**Kick-off: climbing robot for blade inspection**

We service wind turbines and build our own field equipment. Rope teams now inspect blades by hand, which is slow and stops in poor weather. We need a legged suction climbing robot that walks over a blade on its turbine, scans the laminate with ultrasound, and carries a six-axis arm for close inspection. We will build 20 a year.

- **Transport:** with the arm folded it fits a crate of 1.6 × 0.8 × 1.1 m inside. It weighs 130 kg at most.
- **Grip:** while stepping on an upright blade, it resists sliding with twice its weight. Friction runs from 0.4 dry to 0.25 wet. An operator's stop must not release it.
- **Scanning:** a strip at least 400 mm wide, climbing or descending without turning round, on skins curved down to 2 m radius.
- **Arm:** 10 kg payload and at least 1.2 m from its shoulder to its last axis. The tool face follows ISO 9409-1-50-4-M6.
- **Supply:** our umbilical brings 48 V DC (60 A fuse), 230 V AC, earth, Ethernet and two stop circuits. Water comes by hose at 2 bar. Lasting power is 2 kW at most.
- **Tether:** the winch line stays attached. Its energy absorber passes 6 kN at most.
- **Surroundings:** outdoors, with rain, frost and couplant water.
- **Service:** a leg is changed on site with hand tools.

Parts should cost no more than €90,000 per robot. We are a machine shop with two fitters. No single tool may cost more than €8,000, so think twice before you ask for one.

---

**What an upright blade asks of the feet**

I estimate 106 kg and calculate with 118 kg, or 1,158 N. While it steps on an upright blade, one foot is in the air, so the others carry everything.

A wet blade, with a friction of 0.25, sets the size of the cups. A cup sealing at 90 mm radius encloses 254 cm². At 75 kPa below ambient it pulls 1.91 kN. With four legs, three cups would hold 3 × 1.91 × 0.25 = 1.43 kN while stepping, only 1.2 times the weight. With six legs, five cups hold 2.39 kN, or 2.06 times. I take six legs and lift a foot only while the other five sensors read at least 75 kPa.

At a dry friction of 0.4, the five hold 3.3 times the weight. Cups sealing at 72 mm would hold 2.1 times there, but only 1.3 times on a wet blade. The larger ones take more room. If the legs swung 30°, neighbouring cups would overlap by up to 33 mm. So they swing 20° each way, which keeps these cups about 10 mm apart and makes a step 92 mm long instead of 135. The scanner beams stand 444 mm from the robot's middle. With the beams 18 mm further in, a lifted cup tilted by 20° would strike their end plates. On a 2 m radius a cup's lip has to follow 2 mm of height, which is to be tested.

**Legs sized by the hip**

Each leg has three driven joints and a passive ball ankle with 20° of tilt. The ankle stands 135 mm out from the hip's swing axis. A fifth of the weight, 232 N, makes 31 N m there. I estimate 47 N m until the drives share the load evenly.

A 40 mm actuator gives about 10 N m, so it is out. A 64 mm unit gives 0.5 N m × 120 × 0.7 = 42 N m, with a 70 N m peak. One type serves all 18 joints, which helps the price and the spares shelf.

Each actuator sits in a 68 mm cup milled into its link. The next link's fork is pinned to the output and runs on a plain bush opposite. At 70 N m, two 5 mm pins 28 mm apart take 2.5 kN each. Their 3 mm extraction thread reaches past the joint's face, so the shear there is about 200 MPa, and the pins are hardened. The links are 7075, milled and anodised under paint.

The ankle's hollow stainless stud also carries the vacuum. In a step, 340 N of shear at 16 mm and 440 N of pull make about 50 MPa at its relief.

**Scanning without filling the strip with probes**

A fixed row at 46 mm pitch would need nine probes for 400 mm, and would still leave gaps. Two such rows at each end make 36. Six probes on a cross slide cover the strip with 12 in all. This choice serves the price most.

A slide at each end lets the robot scan both ways without turning. The 100 mm carriage runs between end plates 556 mm apart, which leaves 456 mm of travel. A 12 × 5 ball screw drives it with 150 N. Even the whole 8 kg scanner would weigh only 78 N. A self-locking Tr8 × 2 screw lifts the probes 70 mm and holds them without power.

On a 2 m radius, the carriage's far end asks 7.6° of roll, and the outer probe row 8.4°. The two rows, 50 mm apart, differ by about 7 mm in height. Each probe therefore hangs in a gimbal with 12° each way and floats 10 mm on a spring.

**An arm that gets lighter outward**

Links of 647 and 600 mm and a 102.5 mm wrist offset reach 1,350 mm. At full stretch the tool face stands up to 1,386 mm out, where 10 kg makes 136 N m at the shoulder. I estimate 160 N m more from the arm itself, so about 296 N m in all.

One drive size throughout would be simpler to stock. But a size 40 drive's gear and motor weigh 6.15 kg, against 0.79 kg for size 20. Three of them in the wrist would add 16 kg at about 1.25 m, or nearly 200 N m. I use three sizes:

- Joints 1 and 2: 3.5 N m × 121 × 0.7 = 296 N m, rated 300.
- Joint 3: 2 N m × 101 × 0.7 = 141 N m, against about 120 needed.
- Joints 4 to 6: 0.5 N m × 101 × 0.7 = 35 N m, against 14 for a payload at the tool face, 139 mm out.

Each joint has a crossed roller bearing, a strain wave gear, a frameless motor and a power-off brake. In joint 3 the brake's 4 N m make 404 N m through the gear, so the forearm stays up without power, where about 120 are needed. Radial screws join it to the next piece. A moulded rubber band covers their heads, and its greased lip seals the turning gap.

With the loaded arm straight out from an upright blade, I estimate 600 N m of tipping. Four outer cups, 293 mm from the middle, take 600 / (4 × 0.293) = 510 N each, below their 1.91 kN. With one of them lifted, the lone cup at that end takes about 600 / (2 × 0.293) = 1.02 kN, still below it.

**A flat body with a dry bay**

The chassis is one 6061 plate, 624 × 144 × 40 mm, milled to form the deck and a sealed bay for computer, fuses and valves. A folded frame would need separate seats for arm, hips and scanners. Here one workpiece holds them all.

Mains stay out of the bay, in a box beside the pump. The box also lifts the tether eye clear of knees and lift rods. The pull acts 198 mm above the dowels in its foot, so 6 kN makes 1.2 kN m. Two dowels, 82 mm apart, take 15 kN each from this moment and the pull itself if the screws slip. In 8 mm dowels that would be about 290 MPa of shear, too much for soft 316. So they are 12 mm thick and hardened, with 130 MPa. They reach 17 mm into chassis and box, where the 6061 bears about 300 MPa at the mouths of the holes and yields at about 340. A pull across the body puts up to 21 kN on each of two M8 screws, and A4-80 yields at 22. With so little in hand, this joint must pass a drop test before release.

**Making twenty a year**

Most metal pieces suit our mills and lathes. The arm's housings are hollow tees, so they are sand cast in A356 round one core, with walls of 4 to 5 mm, and machined only at bores and ends. Arm tubes are drawn stock with bored ends. Caps and camera covers are printed in nylon powder, which needs no tool. Lids are laser cut.

Only the cups and lip bands need rubber moulds. Pump, gears, motors, encoders, actuators, probes and ball screws are bought. Polymer bushes are pressed in 0.08 mm tight, so they stay put in frost.

**Leads, hoses and the stop**

Power and CAN pass through each leg actuator's hollow shaft. Every lead on a leg therefore lies on one link, from plug to plug, and no joint bends it. The arm's loom runs through tubes in its joints. A carriage's lead and water hose roll in the beam's covered channel.

Air runs from cup through ankle, hose and valve to a 0.8 l reservoir and the pump. Each valve has a non-return, so one leaking cup doesn't release the others. A stop cuts the drives and closes their brakes, while pump and valves stay on.

**Building and changing it**

Manifold and electronics go into the chassis first, then the tested legs, the scanners and the pump. The arm follows from its base outward, then head, reservoir and power box. The belly closes when all leads are through their grommets, and the manifold's filters and hose fittings go in last.

A leg comes off with four M6 screws from below, one plug and one hose. Pins with extraction threads let its joints come apart too.

**Check against the brief**

The drop test of the tether's joint and the open points below still hold up the release.

- Crate: met, 1,403 × 676 × 980 mm with the arm folded.
- Mass: met by estimate, 106 kg; still met at 118 kg.
- Grip: met by calculation, 3.3 times dry and 2.06 times wet. The lips' seal on a 2 m radius is to be tested.
- Stop: met by the circuit, since pump and valves keep their supply.
- Strip and direction: met, 456 mm of travel at each end.
- 2 m radius: met with the curve across the body, as in climbing along a blade, with 8.4° of 12° and about 7 mm of 10 mm. A curve along the body would ask more than 12°.
- Arm: reach met at 1,350 mm. Payload to be tested: centred at the tool face, it takes all of the shoulder's lasting torque at full stretch, and a load centred further out must be drawn in. This stays open: the arm's own 160 N m must be worked out from its parts, and joints 1 and 2 need a stronger drive unless you accept drawing loads in. The tool face follows the standard.
- Supply: met, 48 V × 10 A plus the mains socket's full 230 V × 6 A is 1.86 kW, below 2 kW.
- Tether: to be tested. By calculation the joint takes 6 kN, with little in hand on its screws.
- Rain, couplant water and frost: to be tested. Water can freeze in its valve and hoses, which the model neither drains nor warms. It needs a drain, or your consent to antifreeze.
- Leg change: met, with hand tools.
- Parts cost and tools: not costed. Quotes must be summed against €90,000, and each mould, pattern and core box checked against €8,000. The single leg actuator, the sliding probes, stock tubes and printed covers serve them.

Two more points remain open. The pump limits the arm's first joint to 230°, and the rear scanner limits the third to 265°. About 8° further, with the other joints at rest, the head would strike the scanner's beam. Near the ends of several leg joints at once, only the controller keeps legs clear of scanners, pump and reservoir. The model has no end stops on arm or leg joints. The arm's first and third need them, and the legs' combined limits must be worked out.

design.py (build123d, millimetres) builds the pieces and their assembly, and ends with product, the parts list, where each made piece names the folder of its shop programs. Its other words: bodies: what moves as one, the first standing still; joins: how the copies of a body hold; joints: a tree, each at 0 in the pose drawn; stops: copies that meet at the end of a range; couples: gears, screws, belts and cables; springs: their two ends; cables: drawn only; order: each copy with the way it comes from, and how far; show: about six seconds of the product at work; bends: pressed aside as the other moves; yearly: how many are made in a year; spec: the ratings, loads, sizes and flows of such a product; drives: what moves each axis; tools: tool points with their payload; balances: it walks, flies, swims or balances; tolerances: datums, sizes and fits that matter, by piece. Part 1 of 5:

FILE: design.py
"""Six-legged suction climber for wind turbine blades, with two ultrasound scanners and a six-axis arm."""

from collections import defaultdict, namedtuple
from functools import cache, partial
from math import acos, asin, atan2, ceil, cos, degrees, hypot, radians, sin, sqrt, tan
from types import SimpleNamespace as Sizes

from build123d import *


# ---------------------------------------------------------------- chassis
DECK = 196
CHASSIS_L, CHASSIS_H = 624, 40
CHASSIS_W = 144
BELLY, BELLY_T = DECK - CHASSIS_H, 3
BAY_END, BAY_START, BAY_Y, CHANNEL_Y, CEILING = 260, 25, 50, 19, DECK - 9  # the sealed bay of valves and electrics
FOAM_T, GASKET_T, SEAL_W = 2, 1.4, 5  # a foam gasket as cut and as squeezed, and the width of its recess
PORT_D, PORT_SEAL = 24, Sizes(bore=26, cord=2, depth=1.5)  # the bay's openings into arm base and power box, each in an O-ring
TONGUE_W, TONGUE_IN, TONGUE_DEPTH, TONGUE_T, TONGUE_FLARE = 30, 26, 8, 24, 28  # a hip bracket's tongue in its pocket
TONGUE_SCREWS, TONGUE_GRIP = [(y, x) for y in (33, 46) for x in (-8, 8)], 13
BELLY_SCREWS = [(s * x, t * y) for x, y in ((36, 63), (130, 63), (214, 63), (270, 20)) for s in (-1, 1) for t in (-1, 1)]
LEAD_D, GROMMET_D = 4.5, 12  # every lead leaves the belly by a sealing grommet of its own
LEG_GROMMETS, LEG_GROMMET_Y, END_GROMMETS = {-1: -243, 0: -42, 1: 243}, 38, [(248, -10), (248, 10)]
VALVE_GROMMET, DRAIN_GROMMET, BAY_VENT = (-85, 38), (218, 38), (-120, 38)
# The manifold's ports look out through a window in the belly cover, so no hose lies in the bay
MANIFOLD = Sizes(x=130, y=9, l=156, w=52, h=CEILING - BELLY - GASKET_T, first=-60, pitch=18, axis=11, plug=11, screws=[(-51, 15), (56, 15)])
# A valve's cavity, by depth from its mouth: thread, vent gallery, first seal, vacuum gallery, second seal, the cup's chamber.
# It narrows behind each gallery, so that no seal is drawn over an edge
CAVITY = Sizes(d=14, pitch=1, thread=7, vent=11.5, vacuum=25.5, cup=39, floor=42, seals=[(17.5, 11), (33.5, 9)], land=2.5, lead=0.4, cord=1.5, squeezed=1.2)
CAVITY.nose = CAVITY.seals[-1][0] + CAVITY.land
VALVE_BOARD = Sizes(x=-70, l=80, w=96, holes=[(x, y) for x in (-35, 35) for y in (-43, 43)], standoff=6)
VALVE_PLUGS, SENSOR_PLUGS = ([(34 - 9 * (k // 4), first + pitch * (k % 4)) for k in range(count)] for first, pitch, count in ((9, 8.2, 8), (-4.5, -9.6, 7)))
BOXES = {  # bought units under the deck: middle, size
    "Fuse block": Sizes(x=-158, y=-28, l=90, w=40, h=24),
    "Computer": Sizes(x=-214, y=22, l=80, w=48, h=18),
    "Converter": Sizes(x=-231, y=-29, l=52, w=34, h=13),
}
POWER_BOX = Sizes(x=-147.5, half=50, back=123, floor=133, front=172, low=148, foot=DECK - 2, top=350, wall=10, roof=26, port=174, middle=151,
                  bolts=[(u, z) for u in (-29, 29) for z in (168, 185)], dowels=[(-41, 176), (41, 176)], mains=(30, 236), earth=(31, 258))
EARTH_THREAD, POWER_LID_SCREWS = 6.3, [(u, z) for u in (-47, 47) for z in (160, 240, 320)] + [(0, 151), (0, 338)]
CONTACTORS, CHOPPER = [Sizes(x=2, y=z, l=36, w=62, h=35) for z in (227, 291)], Sizes(x=-28, y=246, l=22, w=100, h=35)
RESERVOIR = Sizes(x=146, d=96, l=128, low=-32, ears=71, outlet=36)  # on the far wall
WATER_VALVE, WALL_Z = Sizes(x=66, y=0, l=40, w=32, h=22), DECK - 20
PUMP_HOSE = (40, 70)  # under the pump

# ---------------------------------------------------------------- legs
LEG_PITCH, SWING_Y, HIP_Z, SWING_DROP = 293, 88, DECK - 31, 12
COXA, THIGH, SHIN, KNEE_OFFSET, ANKLE_Z = 69, 73, 149, 14, 67
THIGH_RISE = degrees(asin((ANKLE_Z + SHIN - HIP_Z) / THIGH))
# Each range is free with the leg's other joints at rest. Where two are near their ends, the controller keeps leg and leads clear of scanners, pump and reservoir.
SWING_RANGE, LIFT_RANGE, KNEE_RANGE = [-20, 20], [-45, 45], [-20, 70]
DRIVE_D, DRIVE_L, CUP_R, CUP_HALF, CUP_FLOOR = 64, 53, 34, 30, 4  # an actuator and the cup that holds it
NOTCH_TOP = HIP_Z - SWING_DROP + CUP_HALF + 1  # each hip's first cup stands in a notch under the deck
FORK_IN, FORK_OUT, FORK_R, IDLER_R, LINK_BLEND = 31, 36, 20, 15.5, 5.2
CASE_CIRCLE, OUTPUT_CIRCLE = 26, 13
PIN_D, CASE_PINS, OUTPUT_PINS = 4, [(-CASE_CIRCLE, 0), (CASE_CIRCLE, 0)], [(-14, 0), (14, 0)]
PULL_DOWEL = Sizes(d=5, l=16, thread=3, depth=6)  # a screw in its thread draws it out again
# Power and CAN enter an actuator by a plug on its side, pass through its hollow shaft, and leave by a socket in the middle of its output.
# So each lead lies on one link from plug to plug, and no joint bends it or closes on it
INLET, OUTLET = Sizes(w=12, low=10, top=26, lead=37, out=41), Sizes(thread=10, depth=7, d=12, h=13)
# The plain bearing opposite each actuator runs on a stub. The hip's tilting moment puts 2.1 kN on it at most, or 25 MPa of the 140 that it bears
STUB_D, IDLER_D, STUB_L, STUB_HEAD = 17, 19, 10.1, 1.5
SHIN_T, SHIN_END, CROSSBAR = 16, 123, 37
FITTING_AF, FITTING_STEM, BALL_R, NECK_R, PORT_Z = 26, 12.5, 9, 5, 19
# The ball's stud ends in M12 x 1 behind a rounded relief. A step's 340 N of shear and 440 N of pull make 50 MPa there, and the drives' peak 75
STUD = Sizes(thread=12, pitch=1, length=11, relief=10.6, relief_l=3, collar=15, collar_t=2.5, flats=13, fillet=1)
CAP_LIP, SEAT_Z, ANKLE_SEAL = -4.3, 5, Sizes(bore=15.8, cord=2.4, z=3.9)  # from the ball's centre
PAD_R, FOLD_R, WAIST_R, LIP_R, PAD_H, BOSS_H = 62, 96, 72, 93, 47, 7
AIR_D, FITTING_L = 4, 14  # the passage from cup to hose, and the hose's fitting

# ---------------------------------------------------------------- scanners
BEAM_X, BEAM_T, BEAM_H, BEAM_L, BEAM_Y = 444, 14, 100, 556, 38
SLIDE_Z = DECK - BEAM_H / 2
GUSSET_W, GUSSET_TONGUE, GUSSET_T, GUSSET_CHEEK = 80, 38, 14, 12
GUSSET_SCREWS = [(LEG_PITCH + x, y) for x in (-8, 8) for y in (-14, 14)]
BEAM_SCREWS = [(y, z) for y in (-34, 34) for z in (-19, 19)]
ROD_D, GUIDE_X, GUIDE_Z, ROD_SEAT = 12, 19, 33, 10
SCREW_X, MOTOR_X, MOTOR_TUBE_D, TUBE_SEAT = 23, -21, 24, 3
END_W, END_T, END_R, LID_T = 70, 19, 14, 3
END_SCREWS, LID_SCREWS = (-42, -22, 22, 42), [(22, 18), (-22, -18)]  # the end plates' lids and their screws
PULLEY_D, PULLEY_AT = 12.2, 14  # 20 teeth of 2 mm pitch
PULLEY_FLAT = 0.5  # deep; each pulley slides on such a flat and is bonded, so no pressing force goes through the gear or a bearing
SWITCH_Y, CHANNEL_H, CHANNEL_T = 262, 60, 9  # limit switches at the ends of the beam's cable channel
# The carriage's lead and hose roll between the channel's upper and lower wall, behind the cover's metal. Only the flat blade of the carriage's plug
# passes through the cover's slot, and two rubber lips shut the slot before and behind it
PLUG_Y, PLUG_Z, BLADE = -12, 13.5, Sizes(l=12, t=3.6)
LOOP = Sizes(y=150, z=1, lead=26.5, hose=22.7)  # the centre of the bend, and its two radii
COVER = Sizes(l=504, h=77, t=3, slot=12, reach=235, screws=[(y, z) for y in (-230, 0, 230) for z in (-33.5, 33.5)])
GUSSET_ROOF, SCANNER_PULSER = DECK - 9, Sizes(x=367, y=0, l=58, w=50, h=28)  # in the gusset's pocket
BLOCK, BLOCK_Y = 100, 49
BLOCK_X = BEAM_X + BEAM_T / 2 + 1 + BLOCK / 2
GLIDES, GLIDE_D, GLIDE_DEPTH = [(y, z) for y in (-38, 38) for z in (-43, 43)], 8, 3  # they bear on the beam when the probes tilt the carriage
LIFT_X, LIFT_GAP, LIFT_STROKE, LIFT_ROD_L, LIFT_ROD_SEAT = 12, 24, 70, 204, 6
LIFT_RODS = [(LIFT_X + x, y) for x in (-25, 25) for y in (-30, 30)]
LIFT_CEILING, LIFT_MOTOR_H, PUSH_TUBE_H, PUSH_THREAD, LIFT_NUT_L = 42, 26, 63, 16, 12
PLATE_FROM, PLATE_L, PLATE_W, PLATE_T = -39, 155, 90, 20
PLATE_TOP = DECK - BLOCK - LIFT_GAP
HOLDERS = [(49 + 46 * k, y) for y in (-25, 25) for k in (1, 0, -1)]
HOLDER_W, HOLDER_H = 36, PLATE_TOP - PLATE_T + 1  # the probes end level with the cups' lips
# Each probe floats on two bushed guides and hangs in a gimbal. On a 2 m radius the stroke's end asks 7.6 degrees of roll, and 6.7 mm of float between the rows.
FLOAT, TILT, HOLDER_DEPTH, HOLDER_ROOF, GUIDE_D, GUIDES = 10, 12, 19, 4, 6, [(0, -12), (0, 12)]
YOKE_TOP, YOKE_BAR, PIVOT_Z, CHEEK_IN, CHEEK_OUT, PROBE_LEAD_X = -HOLDER_DEPTH - FLOAT, 6, -45, 15, 19, 11.5
GIMBAL = Sizes(x=19.5, y=CHEEK_IN - 0.3, inner_x=15.5, inner_y=11.7, low=3.5)
GIMBAL.top = (YOKE_TOP - YOKE_BAR - PIVOT_Z - GIMBAL.x * sin(radians(TILT))) / cos(radians(TILT))  # its ends stop on the yoke
PROBE_TOP = GIMBAL.top + 0.4
PROBE_HALF = (GIMBAL.inner_y - PROBE_TOP * sin(radians(TILT))) / cos(radians(TILT))  # its upper edges stop in the gimbal
HOLDER_SCREWS = [(-23, -8), (-23, 8)]  # a driver reaches them beside the finished holder
MUX_X, MUX_SCREWS = 61, (-16, 30)

# ---------------------------------------------------------------- pump
PUMP_SEAM, PUMP_FRONT, PUMP_REAR, PUMP_HALF = -250, 82, -364, 118
PUMP_LOW, PUMP_TOP, PUMP_CROWN, CROWN_HALF = 65, 230, 20, 100
RIB_PITCH, RIBS, PUMP_AXIS = 11, 13, 140
SEAM, DOME_SEAMS = 1.2, (-36, 36)  # width and depth of the seams in its top, and the angles of those on the cowl's dome
TRAY_FROM, TRAY_TO, TRAY_HALF, TRAY_T, TRAY_H = -236, 20, 119, 4, 16
PUMP_FEET = [(x, y) for x in (-219, 3) for y in (-100, 100)]
TRAY_SCREWS = [(x, y) for x in (-222, -54) for y in (-63, 63)]
MOUNT_H, MOUNT_THREAD, FOOT_T = 15, 9, 8
MOUNT_POST, MOUNT_NECK, REBOUND_T, MOUNT_STUD = 10, 14, 5, 11  # a steel post and washer keep each foot captive between two rubber rings

# ---------------------------------------------------------------- arm
ARM_X, SHOULDER_Z, UPPER_ARM, FOREARM, WRIST_OFFSET, WRIST_RISE, TOOL_REACH = 222, 163, 647, 600, 127, 102.5, 94
UPPER_ARM_ANGLE, FOREARM_ANGLE = 120, -29.5
# Each joint of the bare arm turns 350 degrees. The pump stands in the way of the first; the arm's own fold and the rear scanner stand in the way of the third.
# Within these ranges the controller keeps the arm clear of legs, scanners and blade, and moves it only while the cups hold.
ARM_RANGES = [[-205, 25], [-145, 205], [-245, 20], [-175, 175], [-175, 175], [-175, 175]]
GAP = 1  # between a housing and the collar that turns before it
LAND, LAND_LEAD_IN, BAND_STRETCH = 2.5, 0.4, 0.978  # a joint's band reaches over the gap, and its greased lip runs on a bare land round the housing's nose
BASE_D, BASE_T, BASE_CIRCLE, BASE_DOWELS = 216, 18, 90, [(-60, 0), (0, -60)]
BASE_FLOOR, BASE_DOWEL_DEPTH = 12, 8  # the dowels lie outside the port's O-ring, so their holes end in the floor
SOCKET_BOX = Sizes(out=105, w=50, h=32, screws=[(-90, -17), (-90, 17)])
ELBOW_DROP, ELBOW_OUT = 64, 63
FLARE_H, FLARE_LAP = 26, 40

# A collar takes a spigot; radial screws join the two, and a rubber band covers their heads. Spigots that don't turn are set in flange sealant.
Collar = namedtuple("Collar", "od bore width depth screw length count band")
BIG_COLLAR = Collar(144, 134, 13, 14, 5, 16, 10, 153)
MID_COLLAR = Collar(116, 107, 11, 12, 4, 12, 10, 122)
SMALL_COLLAR = Collar(74, 65, 9, 10, 3, 10, 8, 80)
UPPER_TUBE = Collar(116, 108, 11, 14, 4, 10, 10, 122)
FORE_TUBE = Collar(78, 70, 11, 14, 4, 10, 6, 83)

# The three sizes of drive. z runs from the housing's output face toward its cap
SHOULDER = Sizes(name="Shoulder", collar=BIG_COLLAR, size=40, ratio=121, gear_d=136, flex_d=102, ring_d=104, pilot=44,
                 bolt=5, bolt_l=70, bolts=12, bolt_r=62, out_bolt=8, out_l=30, out_bolts=8, out_r=40,
                 ring=22, gear=54, plate=61, seat=67, seat_t=14, stator=(66, 108), floor=111, stator_d=102, rotor_d=64, case_d=110,
                 bearing="6805", shaft_bore=19, tube=(17, 14), brake_d=68, brake_l=17, brake_r=27, brake_bolt=3, brake_bolt_l=30,
                 code_d=36, post_r=38.5, board="Drive board", board_d=92, board_t=2, board_hole=22, lead=4, rear="Large", steady="6703",
                 terminal_d=3.2, terminals=[(-14.5, 36), (0, 36), (14.5, 36), (-12, -34), (-23, -28), (27, -5.5), (27, 5.5)],
                 plugs=Sizes(brake=(-39, 4), encoder=(39, -4), signal=[(14, -35), (30, -21)], fused=(-33, -15)),
                 motor="1100 W, 3.5 N m", hold=4, brake_w=10, rated=300, peak=600, speed=150, grams=(1450, 110, 940, 1130, 620, 1300, 600))
ELBOW = Sizes(**vars(SHOULDER) | dict(name="Elbow", collar=MID_COLLAR, size=32, ratio=101, gear_d=110, flex_d=82, ring_d=84, pilot=36,
              bolt=4, bolt_l=55, bolt_r=50, out_bolt=6, out_l=25, out_r=32, ring=16, gear=40, plate=45, seat=50, seat_t=12,
              stator=(51, 77), floor=79, stator_d=82, rotor_d=56, case_d=88,
              motor="650 W, 2 N m", rated=150, peak=300, speed=180, grams=(710, 66, 450, 530, 290, 480, 280)))
WRIST = Sizes(name="Wrist", collar=SMALL_COLLAR, size=20, ratio=101, gear_d=70, flex_d=51, ring_d=52, pilot=24,
              bolt=3, bolt_l=40, bolts=8, bolt_r=31.5, out_bolt=4, out_l=18, out_bolts=8, out_r=19,
              ring=11, gear=28, plate=32, seat=36, seat_t=9, stator=(37, 57), floor=59, stator_d=50, rotor_d=31, case_d=55,
              bearing="6803", shaft_bore=12, tube=(10, 8), brake_d=40, brake_l=11, brake_r=16.5, brake_bolt=2.5, brake_bolt_l=25,
              code_d=23, post_r=23.5, board="Wrist drive board", board_d=60, board_t=1.6, board_hole=12, lead=1.6, rear="Small", steady="6700",
              terminal_d=1.6, terminals=[(-9.4, 23), (0, 23), (9.4, 23)],
              plugs=Sizes(brake=(-24.5, 1.5), encoder=(19, -12.5), signal=[(9.5, -22), (12.5, -6)], bus=[(-19, -8), (23, 0.5)]),
              motor="160 W, 0.5 N m", hold=0.6, brake_w=5, rated=36, peak=80, speed=180, grams=(210, 28, 135, 135, 75, 150, 58))
BEARINGS = {"688": (8, 16, 5), "6803": (17, 26, 5), "6805": (25, 37, 7), "6700": (10, 15, 4), "6703": (17, 23, 4)}
CODE_L, CODE_RING, BOARD_GAP, BOARD_T, POST_L, CAP_WALL = 7, 2.5, 4, 1.6, 10, 2.5
STEADY_Z, TUBE_STEP = 6, 1  # the cable tube's rear bearing in the encoder head; the tube is so much thicker between its two turned seats
POST_START, LEAD_ANGLES = 30, (112, 90, 68)
for drive in (SHOULDER, ELBOW, WRIST):
    drive.shaft_d, drive.race_d, drive.race_w = BEARINGS[drive.bearing]
    drive.front = drive.gear + 2  # the front bearing
    drive.brake = drive.floor + drive.race_w + 2
    drive.code = drive.brake + drive.brake_l
    drive.board_z = drive.code + CODE_L + BOARD_GAP
    drive.board_top = drive.board_z + drive.board_t

# The housings are T-pieces. nose: output face to the branch's axis; rim: the slanted edge under the cap, away from and over the branch.
SHOULDER_T = Sizes(name="Shoulder", drive=SHOULDER, d=150, wall=5, nose=85, length=178, rim=(127, 163), branch_d=148, branch=114, end=BIG_COLLAR, male=False, ribs=7)
ELBOW_T = Sizes(name="Elbow", drive=ELBOW, d=122, wall=5, nose=61, length=134, rim=(98, 122), branch_d=116, branch=68, end=UPPER_TUBE, male=True, ribs=5)
FIRST_WRIST_T = Sizes(name="First wrist", drive=WRIST, d=80, wall=4.5, nose=72, length=141, rim=(88, 114), branch_d=76, branch=63, end=FORE_TUBE, male=True, ribs=0)
WRIST_T = Sizes(name="Wrist", drive=WRIST, d=78, wall=4, nose=47.5, length=106, rim=(70, 88), branch_d=75, branch=54, end=SMALL_COLLAR, male=False, ribs=0)
SHOULDER_BLEND = 8  # between barrel and branch
BASE_H = SHOULDER_Z - SHOULDER_T.nose - GAP
UPPER_TUBE_L = UPPER_ARM - SHOULDER_T.branch - FLARE_H - ELBOW_T.branch
FORE_TUBE_L = FOREARM - ELBOW_OUT - FIRST_WRIST_T.branch
TOOL_FLANGE_L = TOOL_REACH - WRIST_T.nose - GAP
TOOL_CIRCLE, TOOL_PILOT = 25, 31.5  # ISO 9409-1-50-4-M6
PILOT_SEAL = Sizes(cord=1.5, w=2, depth=1.15)  # an O-ring round the head's pilot

# ---------------------------------------------------------------- inspection head: x out of the tool face
ADAPTER_T, ADAPTER_PILOT, HEAD_CABLE_Z = 8, 5.5, 5
# The case is sealed: a gasket and a grommet at its lid, an O-ring behind it, a rubber plug in front, and sealant on every screw that passes a wall
CASE_SEAL, CASE_GASKET_W, CASE_FRONT, LID_GROMMET = Sizes(bore=12, cord=2, depth=1.5), 3.5, 6, (36, 0)
ADAPTER_SCREWS = [(-46, 12), (46, 12), (-32, 38), (32, 38)]
CASE_TO, CASE_HALF, CASE_LOW, CASE_TOP, CASE_FLOOR, CASE_LID_T = 130, 77, -7, 47, 5, 3
CASE_LID_SCREWS = [(x, y) for x in (16, 69, 122) for y in (-73.5, 73.5)]
CAMERA_HALF, CAMERA_H, CAMERA_R, CAMERA_END, LENS_Y = 70, 54, 22, 16, 45
CAMERA_SCREWS = [(y, z) for y in (-42, 42) for z in (5, 49)]
CAMERA_FEET = [(x, y) for x in (34, 104) for y in (-28, 28)]
FRAME_FROM, FRAME_TO, FRAME_HALF, FRAME_LOW, FRAME_TOP = 138, 240, 57, -23, 19
FRAME_SCREWS = [(x, y) for x in (104, 116) for y in (-30, 30)]
BRIDGE_FROM, BRIDGE_TO, BRIDGE_HALF, BRIDGE_TOP = 216, 256, 38, 44
BRIDGE_SCREWS = [(BRIDGE_FROM + 12, y) for y in (-30, 30)]
ROLLER_X, ROLLER_Y, ROLLER_D, ROLLER_H, LUG_T = 258, 49, 18, 30, 8
# The head's probe slides on a sprung shank, and gives way by 3 of its 5 mm before the rollers land
HEAD_PROBE = Sizes(half=24, low=-14, top=26, travel=5, proud=3, shank=20, shank_from=226, floor=216, spring=20, pin=233)
HEAD_VENT = (72, -58)

# ---------------------------------------------------------------- features that many pieces share
PITCH = {2: 0.4, 2.5: 0.45, 3: 0.5, 4: 0.7, 5: 0.8, 6: 1, 8: 1.25, 10: 1.5, 12: 1.75}
CLEAR = {2: 2.4, 2.5: 2.9, 3: 3.4, 4: 4.5, 5: 5.5, 6: 6.6, 8: 9}
CAP_HEAD = {2: 3.8, 2.5: 4.5, 3: 5.5, 4: 7, 5: 8.5, 6: 10, 8: 13}
KEY = {2: 1.5, 2.5: 2, 3: 2.5, 4: 3, 5: 4, 6: 5, 8: 6}
FIT, SLOT_PLAY = 0.06, 0.2  # off a spigot that slides in; off a tongue
REGISTER, BUSH_PRESS, BOND = 0.01, 0.08, 0.04  # off a register that centres a gear; a polymer bush that stays tight in frost; room for retaining compound
UP, DOWN = (Align.CENTER, Align.CENTER, Align.MIN), (Align.CENTER, Align.CENTER, Align.MAX)
CUT, KEEP = Mode.SUBTRACT, Mode.INTERSECT
X, Y, Z = Vector(1, 0, 0), Vector(0, 1, 0), Vector(0, 0, 1)
PLAN, SIDE, END = Plane.XY, Plane.XZ, Plane.YZ
Bow = namedtuple("Bow", "u v radius")  # a corner that is reached on an arc; a positive radius turns left


def frame(origin, z=Z, x=None):
    """A place whose z points out of a face."""
    return Location(Plane(origin, x_dir=x or (Y if abs(Vector(z).X) > 0.99 else X), z_dir=z))


def outline(points, plane=PLAN):
    """A closed sketch. A third number rounds that corner, or chamfers it if it is negative."""
    flat, corners, edges = [Vector(p[0], p[1]) for p in points], [], []
    for k, p in enumerate(points):
        here, size = flat[k], p[2] if len(p) > 2 and not isinstance(p, Bow) else 0
        back, on = (flat[k - 1] - here).normalized(), (flat[(k + 1) % len(flat)] - here).normalized()
        half = acos(max(-1, min(1, back.dot(on)))) / 2
        reach = size / tan(half) if size > 0 else -size
        middle = here + (back + on).normalized() * (size / sin(half) - size) if size > 0 else None
        corners.append((here + back * reach, middle, here + on * reach))
    for k, (start, middle, end) in enumerate(corners):
        last = corners[k - 1][2]
        if isinstance(points[k], Bow):
            chord, r = start - last, points[k].radius
            rise = (abs(r) - sqrt(r * r - chord.length**2 / 4)) * r / abs(r)
            edges.append(Edge.make_three_point_arc(last, (last + start) / 2 + chord.normalized().cross(Z) * rise, start))
        elif (start - last).length > 1e-6:
            edges.append(Edge.make_line(last, start))
        if (end - start).length > 1e-6:
            edges.append(Edge.make_line(start, end) if middle is None else Edge.make_three_point_arc(start, middle, end))
    return plane * Face(Wire(edges))


def rect(u0, u1, v0, v1, r=0):
    return [(u0, v0, r), (u1, v0, r), (u1, v1, r), (u0, v1, r)]


def both_v(points):
    """The points, and their mirror image in the first axis."""
    return points + [(p[0], -p[1], *p[2:]) for p in reversed(points) if p[1]]


def both_u(points):
    return points + [(-p[0], *p[1:]) for p in reversed(points) if p[0]]


def prism(points, plane, start, end, mode=Mode.ADD):
    """Extrudes a sketch from start to end along z (PLAN), y (SIDE) or x (END)."""
    way = Y if plane is SIDE else plane.z_dir
    extrude(outline(points, plane).moved(Pos(way * start)), end - start, dir=way, mode=mode)


def turned(profile, mode=Mode.ADD):
    """Revolves a profile of (radius, z)."""
    revolve(outline(profile, SIDE), Axis.Z, mode=mode)


def disc(d, z0, z1, mode=Mode.ADD):
    with Locations((0, 0, z0)):
        Cylinder(d / 2, z1 - z0, align=UP, mode=mode)


def hole(*profile):
    """Cuts a round hole of (radius, depth) at each of the current places."""
    add(Solid.revolve(outline([(0, -profile[0][1]), *[(r, -depth) for r, depth in profile], (0, -profile[-1][1])], SIDE), 360, Axis.Z), mode=CUT)


def drill(d, depth):
    disc(d, -depth, 0, CUT)


def lead_in(d):
    hole((d / 2 + 0.5, 0), (d / 2 - 0.5, 1))


def seat(d, depth):
    """A bore for a fit, with its lead-in."""
    hole((d / 2 + 0.5, 0), (d / 2, 0.5), (d / 2, depth))


def tap(d, depth):
    """A blind thread, and the drilled hole under it."""
    core = (d - PITCH[d]) / 2
    hole((d / 2, 0), (d / 2, depth), (core, depth), (core, depth + 2 * PITCH[d]))


def sink(d, depth, below=0):
    """Clearance hole for a countersunk screw whose head lies so far below the face."""
    mouth = 1.12 * d + below
    hole((mouth + 1, -1), (CLEAR[d] / 2, mouth - CLEAR[d] / 2), (CLEAR[d] / 2, depth))


def counterbore(d, depth, head):
    wide = round(CAP_HEAD[d] + 1) / 2
    hole((wide, 0), (wide, head), (CLEAR[d] / 2, head), (CLEAR[d] / 2, depth))


def circle(r, count, start=0):
    return [(r * cos(radians(a)), r * sin(radians(a))) for a in (start + 360 * k / count for k in range(count))]


def spots(points, z=0):
    return Locations(*[(u, v, z) for u, v in points])


def under(points, z):
    """Places on a face that looks down."""
    return [frame((u, v, z), -Z) for u, v in points]


def ring(od, bore, z0, z1):
    """A plain ring: a band, a tube, a bush."""
    with BuildPart() as part:
        turned(rect(bore / 2, od / 2, z0, z1))
    return part.part


def radial(collar, z):
    """The places of a collar's screws, on its skin."""
    return [Rot(0, 0, 360 * (k + 0.5) / collar.count) * frame((collar.od / 2, 0, z), X) for k in range(collar.count)]


SUNK = 0.3  # a radial screw's head lies under the round skin


def collar_end(collar):
    """A collar whose mouth is at z = 0."""
    disc(collar.od, -collar.width - 1, 0)
    seat(collar.bore, collar.depth)
    with Locations(*radial(collar, -collar.width / 2)):
        sink(collar.screw, (collar.od - collar.bore) / 2 + 1, SUNK)


def spigot_end(collar, bore):
    """A spigot for a tube, standing on z = 0."""
    disc(collar.bore - 0.2, 0, collar.depth - 1)
    with Locations((0, 0, collar.depth - 1)):
        Cone(collar.bore / 2 - 0.1, collar.bore / 2 - 1.1, 1, align=UP)
    disc(bore, -1, collar.depth, CUT)
    with Locations(*radial(collar, collar.width / 2)):
        drill(collar.screw, (collar.od - bore) / 2 + 1)


# ================================================================ chassis
def box_screws(box):
    return [(box.x + s * (box.l / 2 - 5), box.y + s * (box.w / 2 - 5)) for s in (-1, 1)]


FAR_WALL = frame((0, CHASSIS_W / 2, WALL_Z), Y, -X)  # its x points to the rear, its y up
BOX_FOOT, BOX_BACK, BOX_FLOOR, BOX_FRONT = (frame((POWER_BOX.x, y, 0), Y, -X) for y in (CHASSIS_W / 2, POWER_BOX.back, POWER_BOX.floor, POWER_BOX.front))
TETHER, STOP = (frame((POWER_BOX.x + x, POWER_BOX.middle, POWER_BOX.top), Z, Y) for x in (-28, 25))
UMBILICAL = frame((POWER_BOX.x - POWER_BOX.half, POWER_BOX.middle, 294), -X)
UNIT_SCREWS = [p for unit in (*CONTACTORS, CHOPPER) for p in box_screws(unit)]
RESERVOIR_SCREWS = [(s * RESERVOIR.ears - RESERVOIR.x, 0) for s in (-1, 1)]
CEILING_SCREWS = ([p for box in BOXES.values() for p in box_screws(box)] + [(MANIFOLD.x + x, MANIFOLD.y + y) for x, y in MANIFOLD.screws]
                  + [(VALVE_BOARD.x + x, y) for x, y in VALVE_BOARD.holes])
GROMMETS = ([(x, s * LEG_GROMMET_Y) for x in LEG_GROMMETS.values() for s in (-1, 1)] + [(s * x, s * y) for x, y in END_GROMMETS for s in (-1, 1)]
            + [VALVE_GROMMET, DRAIN_GROMMET])


def bay(wider):
    return both_v(both_u([(BAY_END + wider, BAY_Y + wider, 9 + wider), (BAY_START - wider, BAY_Y + wider, 9 + wider), (BAY_START - wider, CHANNEL_Y + wider, 7 - wider)]))


def manifold_face(inset):
    return rect(inset - MANIFOLD.l / 2, MANIFOLD.l / 2 - inset, inset - MANIFOLD.w / 2, MANIFOLD.w / 2 - inset, 2)


def port_seat(seal=PORT_SEAL):
    """The recess of the O-ring round a port."""
    drill(seal.bore + 2 * seal.cord, seal.depth)


HIP_BOLTS = [(y - SWING_Y, x) for y, x in TONGUE_SCREWS]
HIPS = {(row, side): Pos(row * LEG_PITCH, side * SWING_Y) * Rot(0, 0, 90 * side) for side in (-1, 1) for row in (1, 0, -1)}


def tongue(wider):
    """From above, with x out from the hip's swing axis. It flares into the cup."""
    half, r, a = TONGUE_W / 2 + wider, CUP_R + wider, radians(TONGUE_FLARE)
    return both_v([(TONGUE_IN - SWING_Y - wider, half, 6.5), ((half - r / cos(a)) / tan(a), half, 10), (-r * sin(a), r * cos(a))])


def make_chassis():
    end, side, b = CHASSIS_L / 2, CHASSIS_W / 2, POWER_BOX
    with BuildPart() as part:
        prism(rect(-end, end, -side, side), PLAN, BELLY, DECK)
        prism(bay(0), PLAN, BELLY, CEILING, CUT)
        prism(bay(SEAL_W), PLAN, BELLY, BELLY + GASKET_T, CUT)
        extrude([hip * outline(tongue(SLOT_PLAY), PLAN.offset(BELLY)) for hip in HIPS.values()], TONGUE_DEPTH, dir=Z, mode=CUT)
        with Locations(*HIPS.values()):
            disc(2 * CUP_R + 2, BELLY, NOTCH_TOP, CUT)
            with Locations(*under(HIP_BOLTS, BELLY + TONGUE_DEPTH)):
                tap(6, 13.5)
        for s in (-1, 1):
            prism(both_v([(s * end, GUSSET_W / 2), (s * (end - GUSSET_TONGUE), GUSSET_W / 2, 9)]), PLAN, DECK - GUSSET_T, DECK, CUT)
            with spots([(s * x, y) for x, y in GUSSET_SCREWS], DECK - GUSSET_T):
                tap(6, 14.5)
        with Locations((ARM_X, 0, DECK)):
            drill(PORT_D, DECK - CEILING)
            port_seat()
            with spots(circle(BASE_CIRCLE, 4, 45)):  # the front two run through into the hips' notches
                tap(8, 14)
            with spots(BASE_DOWELS):
                seat(6, DECK - CEILING)
                drill(5.7, DECK - CEILING + 1.5)
        with spots(TRAY_SCREWS, DECK):
            tap(8, 15)
        with Locations(*under(BELLY_SCREWS, BELLY)):
            tap(4, 10)
        with Locations(*under(CEILING_SCREWS, CEILING)):
            tap(3, 6)
        with Locations(BOX_FOOT):
            with spots([(0, b.port)]):
                drill(PORT_D, side - BAY_Y)
            with spots(b.bolts):
                tap(8, 16)
            with spots(b.dowels):
                seat(12, 18.5)
        with Locations(FAR_WALL):
            with spots(RESERVOIR_SCREWS):
                tap(6, 12)
            with spots(box_screws(WATER_VALVE)):
                tap(3, 6)
    return part.part


def make_belly_cover():
    end, side = LEG_PITCH - TONGUE_W / 2 - 2, CHASSIS_W / 2
    with BuildPart() as part:
        prism(rect(-end, end, -side, side), PLAN, 0, BELLY_T)
        extrude([hip * outline(tongue(1)) for hip in HIPS.values()], BELLY_T, dir=Z, mode=CUT)
        with Locations(*HIPS.values()):
            disc(2 * CUP_R + 3, 0, BELLY_T, CUT)
        prism([(MANIFOLD.x + x, MANIFOLD.y + y, r) for x, y, r in manifold_face(SEAL_W)], PLAN, 0, BELLY_T, CUT)
        with spots(BELLY_SCREWS, BELLY_T):
            drill(CLEAR[4], BELLY_T)
        with spots(GROMMETS + [BAY_VENT], BELLY_T):
            drill(GROMMET_D, BELLY_T)
    return part.part


def flat_gasket(outer, inner):
    """As thick as it is cut; its cover squeezes it by 30 per cent."""
    with BuildPart() as part:
        prism(outer, PLAN, 0, FOAM_T)
        prism(inner, PLAN, 0, FOAM_T, CUT)
    return part.part


def make_belly_gasket():
    return flat_gasket(bay(SEAL_W - 0.4), bay(0))


def make_manifold_gasket():
    return flat_gasket(manifold_face(0), manifold_face(SEAL_W))


VALVE_XS = [MANIFOLD.first + MANIFOLD.pitch * k for k in range(6)]
VALVE_MOUTHS, SENSOR_MOUTHS = ([frame((x, s * MANIFOLD.w / 2, -MANIFOLD.axis), Y * s) for x in VALVE_XS] for s in (-1, 1))
GALLERIES = [(d, frame((s * MANIFOLD.l / 2, depth - MANIFOLD.w / 2, -MANIFOLD.axis - 4), X * s)) for d, depth in ((12, CAVITY.vacuum), (8, CAVITY.vent)) for s in (-1, 1)]
*CUP_PORTS, VENT_PORT, VACUUM_PORT = under([(x, depth - MANIFOLD.w / 2) for x, depth in [*[(x, CAVITY.cup) for x in VALVE_XS], (44, CAVITY.vent), (56, CAVITY.vacuum)]], -MANIFOLD.h)


def make_manifold():
    """z = 0 is the bay's ceiling. A sealed land parts vent from vacuum, and another vacuum from cup: air can only pass through a valve."""
    m, c = MANIFOLD, CAVITY
    r = (c.d - c.pitch) / 2
    cavity = [(c.d / 2, 0), (c.d / 2, c.thread), (r, c.thread)]
    for at, d in c.seals:
        cavity += [(r, at - c.land), (d / 2 + c.lead, at - c.land), (d / 2, at - c.land + c.lead)]
        r = d / 2
    with BuildPart() as part:
        prism(rect(-m.l / 2, m.l / 2, -m.w / 2, m.w / 2), PLAN, -m.h, 0)
        with Locations(*VALVE_MOUTHS):
            hole(*cavity, (r, c.nose + 1), (r - 0.15, c.nose + 1), (r - 0.15, c.floor))
        with Locations(*SENSOR_MOUTHS):
            drill(5, m.w - c.floor)
        for d, end in GALLERIES:
            with Locations(end):
                drill(d, m.plug)
                drill(d - PITCH[d], m.l / 2)
        with Locations(*CUP_PORTS, VENT_PORT):
            tap(8, 8)
            drill(5, m.h - m.axis - 2)
        with Locations(VACUUM_PORT):
            hole((8, 0), (8, 10.5), (7.25, 10.5), (7.25, m.h - m.axis - 4))
        with Locations(*under(m.screws, -m.h)):
            counterbore(3, m.h, m.h - 25)
    return part.part


def make_cup_valve():
    """A cartridge with three ports: vent and vacuum in its two waists, the cup in its nose."""
    c = CAVITY
    profile = [(0, 30), (8.5, 30, -0.8), (8.5, 0), (c.d / 2, 0), (c.d / 2, -5), (3.2, -5)]
    for at, d in c.seals:
        land, root = d / 2 - 0.04, d / 2 - c.squeezed
        profile += [(3.2, 2 - at), (land, 2 - at), (land, 1 - at), (root, 1 - at), (root, -1 - at), (land, -1 - at), (land, -c.land - at), (3.2, -c.land - at)]
    with BuildPart() as part:
        turned(profile + [(0, -c.nose)])
        disc(AIR_D, -c.nose, 2 - c.nose, CUT)
        with Locations(*[frame((3.2, 0, -depth), X) for depth in (c.vent, c.vacuum)]):
            drill(AIR_D, 2)
    return part.part


def box_pocket(wider):
    b = POWER_BOX
    return rect(b.wall - b.half - wider, b.half - b.wall + wider, b.low + b.wall - wider, b.top - b.roof + wider, 10.5 + wider)


def make_power_box():
    """The tether's energy absorber passes 6 kN at most: 1.2 kN m on the foot, which two hardened dowels take with 15 kN each."""
    b, side = POWER_BOX, CHASSIS_W / 2
    with BuildPart() as part:
        prism([(side, b.low), (b.front, b.low), (b.front, b.top), (b.back, b.top), (b.back, b.foot), (side, b.foot)], END, b.x - b.half, b.x + b.half)
        for wider, floor in ((0, b.floor), (SEAL_W - 1, b.front - GASKET_T)):
            prism([(b.x + u, z, r) for u, z, r in box_pocket(wider)], SIDE, floor, b.front, CUT)
        with Locations(BOX_FRONT), spots(POWER_LID_SCREWS):
            tap(3, 7)
        with Locations(BOX_FLOOR):
            with spots(b.bolts):
                drill(CLEAR[8], b.floor - side)
            with spots([(0, b.port)]):
                drill(PORT_D, b.floor - side)
            with spots(UNIT_SCREWS):
                tap(3, 6)
            with spots([b.earth]):  # its seat is left bare of paint
                tap(4, EARTH_THREAD)
            with spots([b.mains]):
                drill(12, b.floor - b.back)
        with Locations(BOX_FOOT):
            with Locations(*under([(0, b.port)], 0)):
                port_seat()
            with Locations(*under(b.dowels, 0)):
                seat(12.02, 18.5)
        with Locations(TETHER):
            tap(12, 19)
        with Locations(STOP):
            drill(20, b.roof + 3)
        with Locations(UMBILICAL):
            drill(36, b.wall)
    return part.part


def make_power_lid():
    b = POWER_BOX
    with BuildPart() as part:
        prism(rect(-b.half - 1.5, b.half + 1.5, b.low - 1.5, b.top, 2), PLAN, 0, BELLY_T)
        with spots(POWER_LID_SCREWS, BELLY_T):
            drill(CLEAR[3], BELLY_T)
    return part.part


def make_power_gasket():
    return flat_gasket(box_pocket(SEAL_W - 1.4), box_pocket(0))


def make_reservoir():
    """z = 0 is the wall. Air leaves from the vessel's middle, so water stays behind in every attitude; the drain pump's pick-up is weighted."""
    r, axis = RESERVOIR, frame((0, RESERVOIR.low, RESERVOIR.d / 2 + 2), X)
    with BuildPart() as part:
        prism(rect(-r.ears - 7, r.ears + 7, -14, 14, 4), PLAN, 0, 6)
        prism(rect(-50, 50, -14, 14), PLAN, 6, 30)
        prism(rect(-20, 20, r.low - 18, r.low + 18, 6), PLAN, r.d - 4, r.d + 24)
        with Locations(axis):
            Cylinder(r.d / 2, r.l)
            Cylinder(r.d / 2 - 2, r.l - 4, mode=CUT)
        with Locations(frame((r.outlet, r.low + r.d / 2 + 4, r.d / 2 + 2), Y)):
            disc(17, -r.d / 2 - 4, 0)
            drill(12, r.d / 2 + 4)
        with Locations(*under([(r.x - MANIFOLD.x - VACUUM_PORT.position.X, r.low)], 0)):
            disc(17, -4, 0)
            drill(12, 5)
        with spots([(-r.ears, 0), (r.ears, 0)], 6):
            drill(CLEAR[6], 6)
    return part.part


def make_valve_board():
    b = VALVE_BOARD
    with BuildPart() as part:
        prism(rect(-b.l / 2, b.l / 2, -b.w / 2, b.w / 2, 3), PLAN, 0, BOARD_T)
        with spots(b.holes, BOARD_T):
            drill(3.2, BOARD_T)
    return part.part


def make_box(box, side=-1):
    """A bought unit on two ears; it hangs under z = 0, or stands on it."""
    with BuildPart() as part:
        prism(rect(-box.l / 2, box.l / 2, -box.w / 2, box.w / 2, 4), PLAN, 0, side * box.h)
        with Locations(*[frame((x - box.x, y - box.y, side * box.h), Z * side) for x, y in box_screws(box)]):
            drill(3.4, box.h)
            Box(11, 11, box.h - 3, align=DOWN, mode=CUT)
    return part.part


def make_screw_in(thread, length, d, height, bore=0, sides=0):
    """A bought part with a threaded nose: a fitting, a valve, a socket."""
    with BuildPart() as part:
        if sides:
            prism(circle(d / sqrt(3), sides), PLAN, 0, height)
        else:
            turned([(0, 0), (d / 2, 0), (d / 2, height, -0.8), (0, height)])
        disc(thread, -length, 0)
        if bore:
            disc(bore, -length, height, CUT)
    return part.part


def make_grommet(bore):
    r = GROMMET_D / 2
    with BuildPart() as part:
        turned([(bore / 2, -3), (r - 2, -3), (r + 1, -1), (r + 1, 0), (r, 0), (r, BELLY_T), (r + 2, BELLY_T), (r + 2, BELLY_T + 1), (bore / 2, BELLY_T + 1)])
    return part.part


def make_lead_seal(d, length, leads):
    """A rubber plug that its hole squeezes on to 3 mm leads."""
    with BuildPart() as part:
        turned([(0, -length), (d / 2, -length, -0.8), (d / 2, 0), (0, 0)])
        with spots(leads):
            drill(2.9, length)
    return part.part


def make_earth_lug():
    with BuildPart() as part:
        prism(both_v([(-14, 2), (-6, 2), (-3, 4, 2), (4, 4, 3.9)]), PLAN, 0, 0.8)
        prism(rect(-2, 2, 0, 4, 1.5), END, -14, -6)
        disc(4.3, 0, 0.8, CUT)
    return part.part


def make_stop_button():
    with BuildPart() as part:
        turned([(0, -17), (10, -17), (10, 0), (12.5, 0), (12.5, 4), (7, 4), (7, 10), (14.5, 10), (14.5, 18, 5), (0, 18)])
        disc(17, -35, -17)
    return part.part


def make_eye(thread, length, collar, r, wire):
    with BuildPart() as part:
        disc(collar, 0, 6)
        disc(thread, -length, 0)
        with Locations(frame((0, 0, r + 4), X)):
            Torus(r, wire / 2)
    return part.part


# ================================================================ legs
def drive_cup():
    """The seat of an actuator: z toward its output, x toward its inlet plug."""
    with Locations((0, 0, CUP_HALF)):
        seat(DRIVE_D, 2 * CUP_HALF - CUP_FLOOR)
        with Locations((CUP_R, 0, 0)):
            Box(8, INLET.w + 1, CUP_HALF - INLET.low + 0.5, align=DOWN, mode=CUT)
    with Locations(*under([(0, 0)], -CUP_HALF)):
        seat(STUB_D, CUP_FLOOR)
        with spots(circle(CASE_CIRCLE, 4, 45)):
            sink(4, CUP_FLOOR)
        with spots(CASE_PINS):
            drill(PIN_D, CUP_FLOOR)


def drive_fork():
    """One cheek is screwed and pinned to the output, the other carries the idler bush."""
    with Locations((0, 0, FORK_OUT)):
        drill(OUTLET.d + 0.5, FORK_OUT - FORK_IN)
        with spots(circle(OUTPUT_CIRCLE, 4, 45)):
            sink(5, FORK_OUT - FORK_IN)
        with spots(OUTPUT_PINS):
            seat(PULL_DOWEL.d, FORK_OUT - FORK_IN)
    with Locations(*under([(0, 0)], -FORK_OUT)):
        seat(IDLER_D, FORK_OUT - FORK_IN)


def link_side(bars, cup_x):
    """A link from the side: its bars, blended into the cup of the next actuator."""
    with BuildSketch(SIDE) as side:
        add(outline(bars))
        with Locations((cup_x, 0)):
            Circle(CUP_R)
        fillet([v for v in side.vertices() if abs(v.Y) > 1 and abs(hypot(v.X - cup_x, v.Y) - CUP_R) < 0.01], LINK_BLEND)
    return side.sketch


def cheek(r, root):
    """From above: a round end, and flanks that widen to the root."""
    a = atan2(CUP_HALF, root) + acos(r / hypot(root, CUP_HALF))
    return [(root, CUP_HALF), (r * cos(a), r * sin(a)), Bow(r * cos(a), -r * sin(a), r), (root, -CUP_HALF)]


def make_idler_stub():
    """It passes through bush and cup's floor; z = 0 is the actuator's back."""
    r, top = STUB_D / 2 - 0.01, STUB_L + STUB_HEAD
    with BuildPart() as part:
        turned([(0, 0), (r, 0, -0.5), (r, STUB_L), (r + 1.25, STUB_L), (r + 1.25, top, -0.4), (0, top)])
        with Locations((0, 0, top)):
            sink(5, top)
    return part.part


SWING_SEAT, YOKE_FORK = (frame((0, 0, -SWING_DROP), -Z, x) for x in (-Y, X))
LIFT_SEAT, KNEE_SEAT = (frame((x, 0, 0), -Y) * Rot(0, 0, inlet) for x, inlet in ((COXA, -100), (THIGH, 125)))  # each inlet lies where no link sweeps
THIGH_FORK, SHIN_FORK = frame((0, 0, 0), -Y), frame((-KNEE_OFFSET, 0, 0), -Y)
TONGUE_TOP = BELLY + TONGUE_DEPTH - HIP_Z


def make_hip_bracket():
    with BuildPart() as part:
        prism(tongue(0), PLAN, TONGUE_TOP - TONGUE_T, TONGUE_TOP)
        with Locations(SWING_SEAT):
            disc(2 * CUP_R, -CUP_HALF, CUP_HALF)
            drive_cup()
        with Locations(*under(HIP_BOLTS, TONGUE_TOP - TONGUE_T)):
            counterbore(6, TONGUE_T, TONGUE_T - TONGUE_GRIP)
    return part.part


def make_hip_yoke():
    root, back, post = CUP_R - 4, CUP_R + 3, CUP_R + 13
    low, floor, roof, top = (z - SWING_DROP for z in (-FORK_OUT, -FORK_IN, FORK_IN, FORK_OUT))
    bars = [(root, top), (root, roof), (back, roof, 4.2), (back, floor, 4.2), (root, floor), (root, low), (post, low, 8), (post, 0), (COXA, 0), (COXA, top)]
    with BuildPart() as part:
        extrude(link_side(bars, COXA), CUP_HALF, both=True)
        prism(cheek(FORK_R, root), PLAN, low, floor)
        prism(cheek(IDLER_R, root), PLAN, roof, top)
        with Locations(YOKE_FORK):
            drive_fork()
        with Locations(LIFT_SEAT):
            drive_cup()
    return part.part


THIGH_WAIST = 12  # its underside leaves room for the folded shin


def make_thigh():
    bars = [(-FORK_R, FORK_R, FORK_R), (-FORK_R, -FORK_R, FORK_R), (8, -FORK_R, FORK_R), (28, -THIGH_WAIST, 12), (THIGH, -THIGH_WAIST), (THIGH, FORK_R)]
    with BuildPart() as part:
        extrude(link_side(bars, THIGH), FORK_OUT, both=True)
        prism(both_v([(-FORK_R, FORK_IN), (CUP_R + 2.5, FORK_IN, 4.2)]), PLAN, -CUP_R, CUP_R, CUT)
        for s in (-1, 1):
            with Locations(frame((THIGH, s * FORK_OUT, 0), Y * s)):
                drill(2 * CUP_R - 2, FORK_OUT - CUP_HALF)
            prism([(THIGH - 34, -CUP_R), (THIGH + CUP_R, -CUP_R), (THIGH + CUP_R, CUP_R), (THIGH - 26, CUP_R)], SIDE, s * CUP_HALF, s * FORK_OUT, CUT)
        with Locations(THIGH_FORK):
            drive_fork()
        with Locations(KNEE_SEAT):
            drive_cup()
    return part.part


SHIN_HALF, SHIN_SLOT = 27, 19

def make_shin():
    half, back, r = SHIN_T / 2, -KNEE_OFFSET - FORK_R, 2.1
    side = [(half, FORK_R, FORK_R), (half, -SHIN_END), (-half, -SHIN_END), (-half, -26, 8), (back, -15, FORK_R), (back, FORK_R, FORK_R)]
    windows = [[(29.5, -43, r), (3, -62.5, r), (3, -76, r), (22.5, -76, r)], [(3, -80, r), (22, -80, r), (17, -89, r), (3, -89, r)],
               [(3, -93, r), (15, -93, r), (9, -104, r), (3, -104, r)]]
    with BuildPart() as part:
        prism(side, SIDE, -FORK_OUT, FORK_OUT)
        prism(both_u([(FORK_OUT, FORK_R), (FORK_OUT, -CROSSBAR, 20), (SHIN_HALF, -80, 10), (10, -116, 8), (10, -SHIN_END)]), END, back, half, KEEP)
        prism(both_u([(FORK_IN, FORK_R), (FORK_IN, -CROSSBAR, 4.2)]), END, back, half, CUT)
        prism(both_u([(23, -CROSSBAR - 4, r), (0, -58, r)]), END, back, half, CUT)
        extrude([outline([(s * y, z, r) for y, z, r in window], END.offset(half)) for window in windows for s in (-1, 1)], SHIN_T, dir=-X, mode=CUT)
        for s in (-1, 1):
            prism(rect(-3.25, 3.25, -73, -53, 3.25), SIDE, s * FORK_OUT, s * SHIN_SLOT, CUT)
        with Locations(SHIN_FORK):
            drive_fork()
        with Locations(*under([(0, 0)], -SHIN_END)):
            tap(10, FITTING_STEM + 2.3)
    return part.part


DRIVE_BACK, OUTPUT_LOW = CUP_FLOOR - CUP_HALF, 15


def make_drive_case():
    r, front = DRIVE_D / 2 - 0.025, DRIVE_BACK + DRIVE_L
    with BuildPart() as part:
        turned([(0, DRIVE_BACK), (r, DRIVE_BACK, -0.5), (r, front), (20, front), (20, OUTPUT_LOW), (0, OUTPUT_LOW)])
        with Locations(*under([(0, 0)], DRIVE_BACK)):
            drill(5, 10)
            with spots(circle(CASE_CIRCLE, 4, 45)):
                drill(4, 8)
        with spots(CASE_PINS, DRIVE_BACK):
            disc(PIN_D - 0.03, 0.5 - CUP_FLOOR, 0)
        prism(rect(r - 1, INLET.out, -INLET.w / 2, INLET.w / 2, 1.5), PLAN, INLET.low, INLET.top)
    return part.part


def make_drive_output():
    low, front = OUTPUT_LOW + 0.05, DRIVE_BACK + DRIVE_L + 0.05
    with BuildPart() as part:
        turned([(0, low), (19.97, low), (19.97, front), (22, front), (22, FORK_IN, -0.5), (0, FORK_IN)])
        with Locations((0, 0, FORK_IN)):
            drill(OUTLET.thread, OUTLET.depth + 2)
            with spots(circle(OUTPUT_CIRCLE, 4, 45)):
                drill(5, 10)
            with spots(OUTPUT_PINS):
                drill(PULL_DOWEL.d + 0.03, PULL_DOWEL.l - 4)
    return part.part


def make_pull_dowel():
    """DIN 7979 D, m6: 0.01 tight in the link's reamed hole. Its threaded end is at z = 0."""
    p, r = PULL_DOWEL, (PULL_DOWEL.d + 0.01) / 2
    with BuildPart() as part:
        turned([(0, -p.l), (r, -p.l, -0.6), (r, 0, -0.3), (0, 0)])
        drill(p.thread, p.depth)
    return part.part


def make_shoulder_screw(d, length, thread, thread_l, head_d, head_h):
    """ISO 7379 pattern; the shoulder ends at z = 0."""
    with BuildPart() as part:
        turned([(0, -thread_l), (thread / 2, -thread_l, -0.3), (thread / 2, 0), (d / 2, 0), (d / 2, length), (head_d / 2, length), (head_d / 2, length + head_h, -0.3), (0, length + head_h)])
        prism(circle(KEY[thread] / 2, 6), PLAN, length + 0.5, length + head_h, CUT)
    return part.part


FITTING_TOP = SHIN - SHIN_END
HOSE_PORT = frame((-FITTING_AF / 2, 0, PORT_Z), -X, Z)


def make_foot_fitting():
    """Origin at the ball's centre."""
    with BuildPart() as part:
        prism(circle(FITTING_AF / sqrt(3), 6, 30), PLAN, -3, FITTING_TOP)
        turned([(0, FITTING_TOP), (4, FITTING_TOP), (4, FITTING_TOP + 2.5), (5, FITTING_TOP + 2.5), (5, FITTING_TOP + FITTING_STEM, -1), (0, FITTING_TOP + FITTING_STEM)])
        turned([(0, -3), (11, -3), (11, 3), (10, 3), (10, 11), (3.5, 11), (3.5, PORT_Z + 3.5), (0, PORT_Z + 3.5)], CUT)
        with Locations(HOSE_PORT):  # drilled at assembly, in the flat that faces the hip when the fitting is tight on its shin
            drill(8, 7.5)
            drill(8 - PITCH[8], FITTING_AF / 2)
    return part.part


def on_ball(z, play=0.05):
    return sqrt((BALL_R + play) ** 2 - z * z)


STUD_SEAT = PAD_H + BOSS_H - ANKLE_Z


def make_ball_stud():
    s, top = STUD, STUD_SEAT + STUD.collar_t
    relief, run_out = s.relief / 2, STUD_SEAT - s.relief_l
    with BuildPart() as part:
        with BuildSketch(SIDE) as section:
            add(outline([(AIR_D / 2, STUD_SEAT - s.length), (s.thread / 2, STUD_SEAT - s.length, -0.7), (s.thread / 2, run_out - 0.7), (relief, run_out, s.fillet), (relief, STUD_SEAT, s.fillet),
                         (s.collar / 2, STUD_SEAT), (s.collar / 2, top), (NECK_R, top, s.fillet), (NECK_R, -on_ball(NECK_R, 0)),
                         Bow(BALL_R, 0, BALL_R), Bow(on_ball(8.5, 0), 8.5, BALL_R), (AIR_D / 2, 8.5)]))
            fillet([v for v in section.vertices() if abs(v.X - NECK_R) < 0.01 and v.Y > top + 2], s.fillet)
        revolve(axis=Axis.Z)
        for side in (-1, 1):  # a spanner holds it here while the cup is screwed on
            prism(rect(side * s.flats / 2, side * BALL_R, -BALL_R, BALL_R), PLAN, STUD_SEAT, top, CUT)
    return part.part


def make_socket_cap():
    with BuildPart() as part:
        turned([(BALL_R, -6), (12.5, -6), (12.5, -3), (10.3, -3), (10.3, -1.5), (11, -1.5), (11, 2, -0.6), (on_ball(0), 2), (on_ball(0), 0), Bow(on_ball(CAP_LIP), CAP_LIP, -BALL_R - 0.05)])
        prism(rect(-13, 13, -11.5, 11.5), PLAN, -6, 2, KEEP)
    return part.part


def make_ball_seat():
    with BuildPart() as part:
        turned([(9.95, SEAT_Z), (9.95, 11, -0.5), (6, 11), (6, on_ball(6)), Bow(on_ball(SEAT_Z), SEAT_Z, -BALL_R - 0.05)])
    return part.part


def make_hose_elbow(nose, hose, bore):
    with BuildPart() as part:
        disc(nose, -hose / 2 - 2, 0)
        disc(nose + 4, 0, 2 * hose)
        with Locations(frame((0, 0, hose + 0.5), X)):
            disc(hose + 3.6, 0, nose / 2 + 12)
            disc(hose, nose / 2 + 3, nose / 2 + 12, CUT)
            disc(bore, 0, nose / 2 + 3, CUT)
        disc(bore, -hose / 2 - 2, hose + 0.5 + bore / 2, CUT)
    return part.part


INSERT_R, INSERT_STEP, INSERT_LOW, BOSS_AF = 52, PAD_H - 2.5, PAD_H - 5, 22
DISH = Sizes(knee=61, r=84, edge=34, foot=75, low=31)  # the insert goes on as a dish under the cup's upper cone
DISH_TOP = [(DISH.r, DISH.edge), (DISH.knee, INSERT_STEP), (INSERT_R, INSERT_STEP), (INSERT_R, PAD_H)]


def make_cup_insert():
    bore = STUD.thread / 2
    with BuildPart() as part:
        turned([(bore, INSERT_LOW), (DISH.knee - 1, INSERT_LOW), (DISH.foot - 2, DISH.edge + 2.2), (DISH.foot, DISH.low, 1), (DISH.r, DISH.low, 1), *DISH_TOP, (bore, PAD_H)])
        prism(circle(BOSS_AF / sqrt(3), 6, 30), PLAN, PAD_H, PAD_H + BOSS_H)
        disc(STUD.thread, PAD_H, PAD_H + BOSS_H, CUT)
    return part.part


CUP_OUTSIDE = [(PAD_R, PAD_H), (FOLD_R + 3, 30, 2.6), (WAIST_R - 3, 16, 2), (LIP_R, 1.5), (LIP_R, 0)]
CUP_INSIDE = [(LIP_R - 3, 0), (WAIST_R - 8.5, 16, 4), (FOLD_R - 3, 30, 0.8)]
TREAD = Sizes(radii=(68, 74, 80), w=4, t=1.2, count=12, arc=26)  # on the underside of the lip


def make_suction_cup():
    # It is drawn slack. Under vacuum the bellows folds flat, and the leg follows it down
    # Then the dish's rim presses the fold on the lip, and the lip's tread on the blade. The tread's grooves lead water off and vacuum out to the edge,
    # so all 254 cm2 inside the edge press the tread, and the shear passes through solid rubber. At 0.75 bar, the least at which a foot may lift, that is 1.91 kN.
    # Five cups hold 2.39 kN at a wet friction of 0.25, 2.06 times the weight, and 3.3 times at 0.4
    (edge, _), (waist, rise, _) = CUP_INSIDE[:2]
    sole = lambda r, lower: (r, rise * (edge - r) / (edge - waist) - lower)
    blocks = [outline([sole(r, -0.5), sole(r, TREAD.t), sole(r + TREAD.w, TREAD.t), sole(r + TREAD.w, -0.5)], SIDE) for r in TREAD.radii]
    with BuildPart() as part:
        turned(CUP_OUTSIDE + CUP_INSIDE + DISH_TOP)
        revolve([Rot(0, 0, 360 * k / TREAD.count + 2) * block for k in range(TREAD.count) for block in blocks], Axis.Z, TREAD.arc)
    return part.part


# ================================================================ scanners
def make_gusset():
    root, tip, half = CHASSIS_L / 2, BEAM_X - BEAM_T / 2, GUSSET_W / 2 - SLOT_PLAY / 2
    side = [(root - GUSSET_TONGUE, DECK), (tip, DECK), (tip, DECK - BEAM_H), (tip - 14, DECK - BEAM_H), (root + 4, DECK - GUSSET_T, 8.5), (root - GUSSET_TONGUE, DECK - GUSSET_T)]
    with BuildPart() as part:
        prism(side, SIDE, -half, half)
        prism(both_v([(root - GUSSET_TONGUE + 0.2, half, 10), (tip, half)]), PLAN, DECK - BEAM_H, DECK, KEEP)
        prism(both_v([(root + 14, GUSSET_W / 2 - GUSSET_CHEEK, 11), (tip, GUSSET_W / 2 - GUSSET_CHEEK)]), PLAN, DECK - BEAM_H, GUSSET_ROOF, CUT)
        with Locations(*under(box_screws(SCANNER_PULSER), GUSSET_ROOF)):
            tap(3, 6)
        with spots(GUSSET_SCREWS, DECK):
            counterbore(6, GUSSET_T, 6.5)
        with Locations(frame((BEAM_X, half, SLIDE_Z), Y)):
            with spots([(-GUIDE_X, z) for z in (-GUIDE_Z, GUIDE_Z)]):
                drill(ROD_D + 0.3, GUSSET_W)
            with spots([(MOTOR_X, 0)]):
                seat(MOTOR_TUBE_D + 0.2, TUBE_SEAT)
                drill(14, GUSSET_CHEEK)
        with Locations(*[frame((tip, y, SLIDE_Z + z), X) for y, z in BEAM_SCREWS]):
            tap(6, 15)
    return part.part
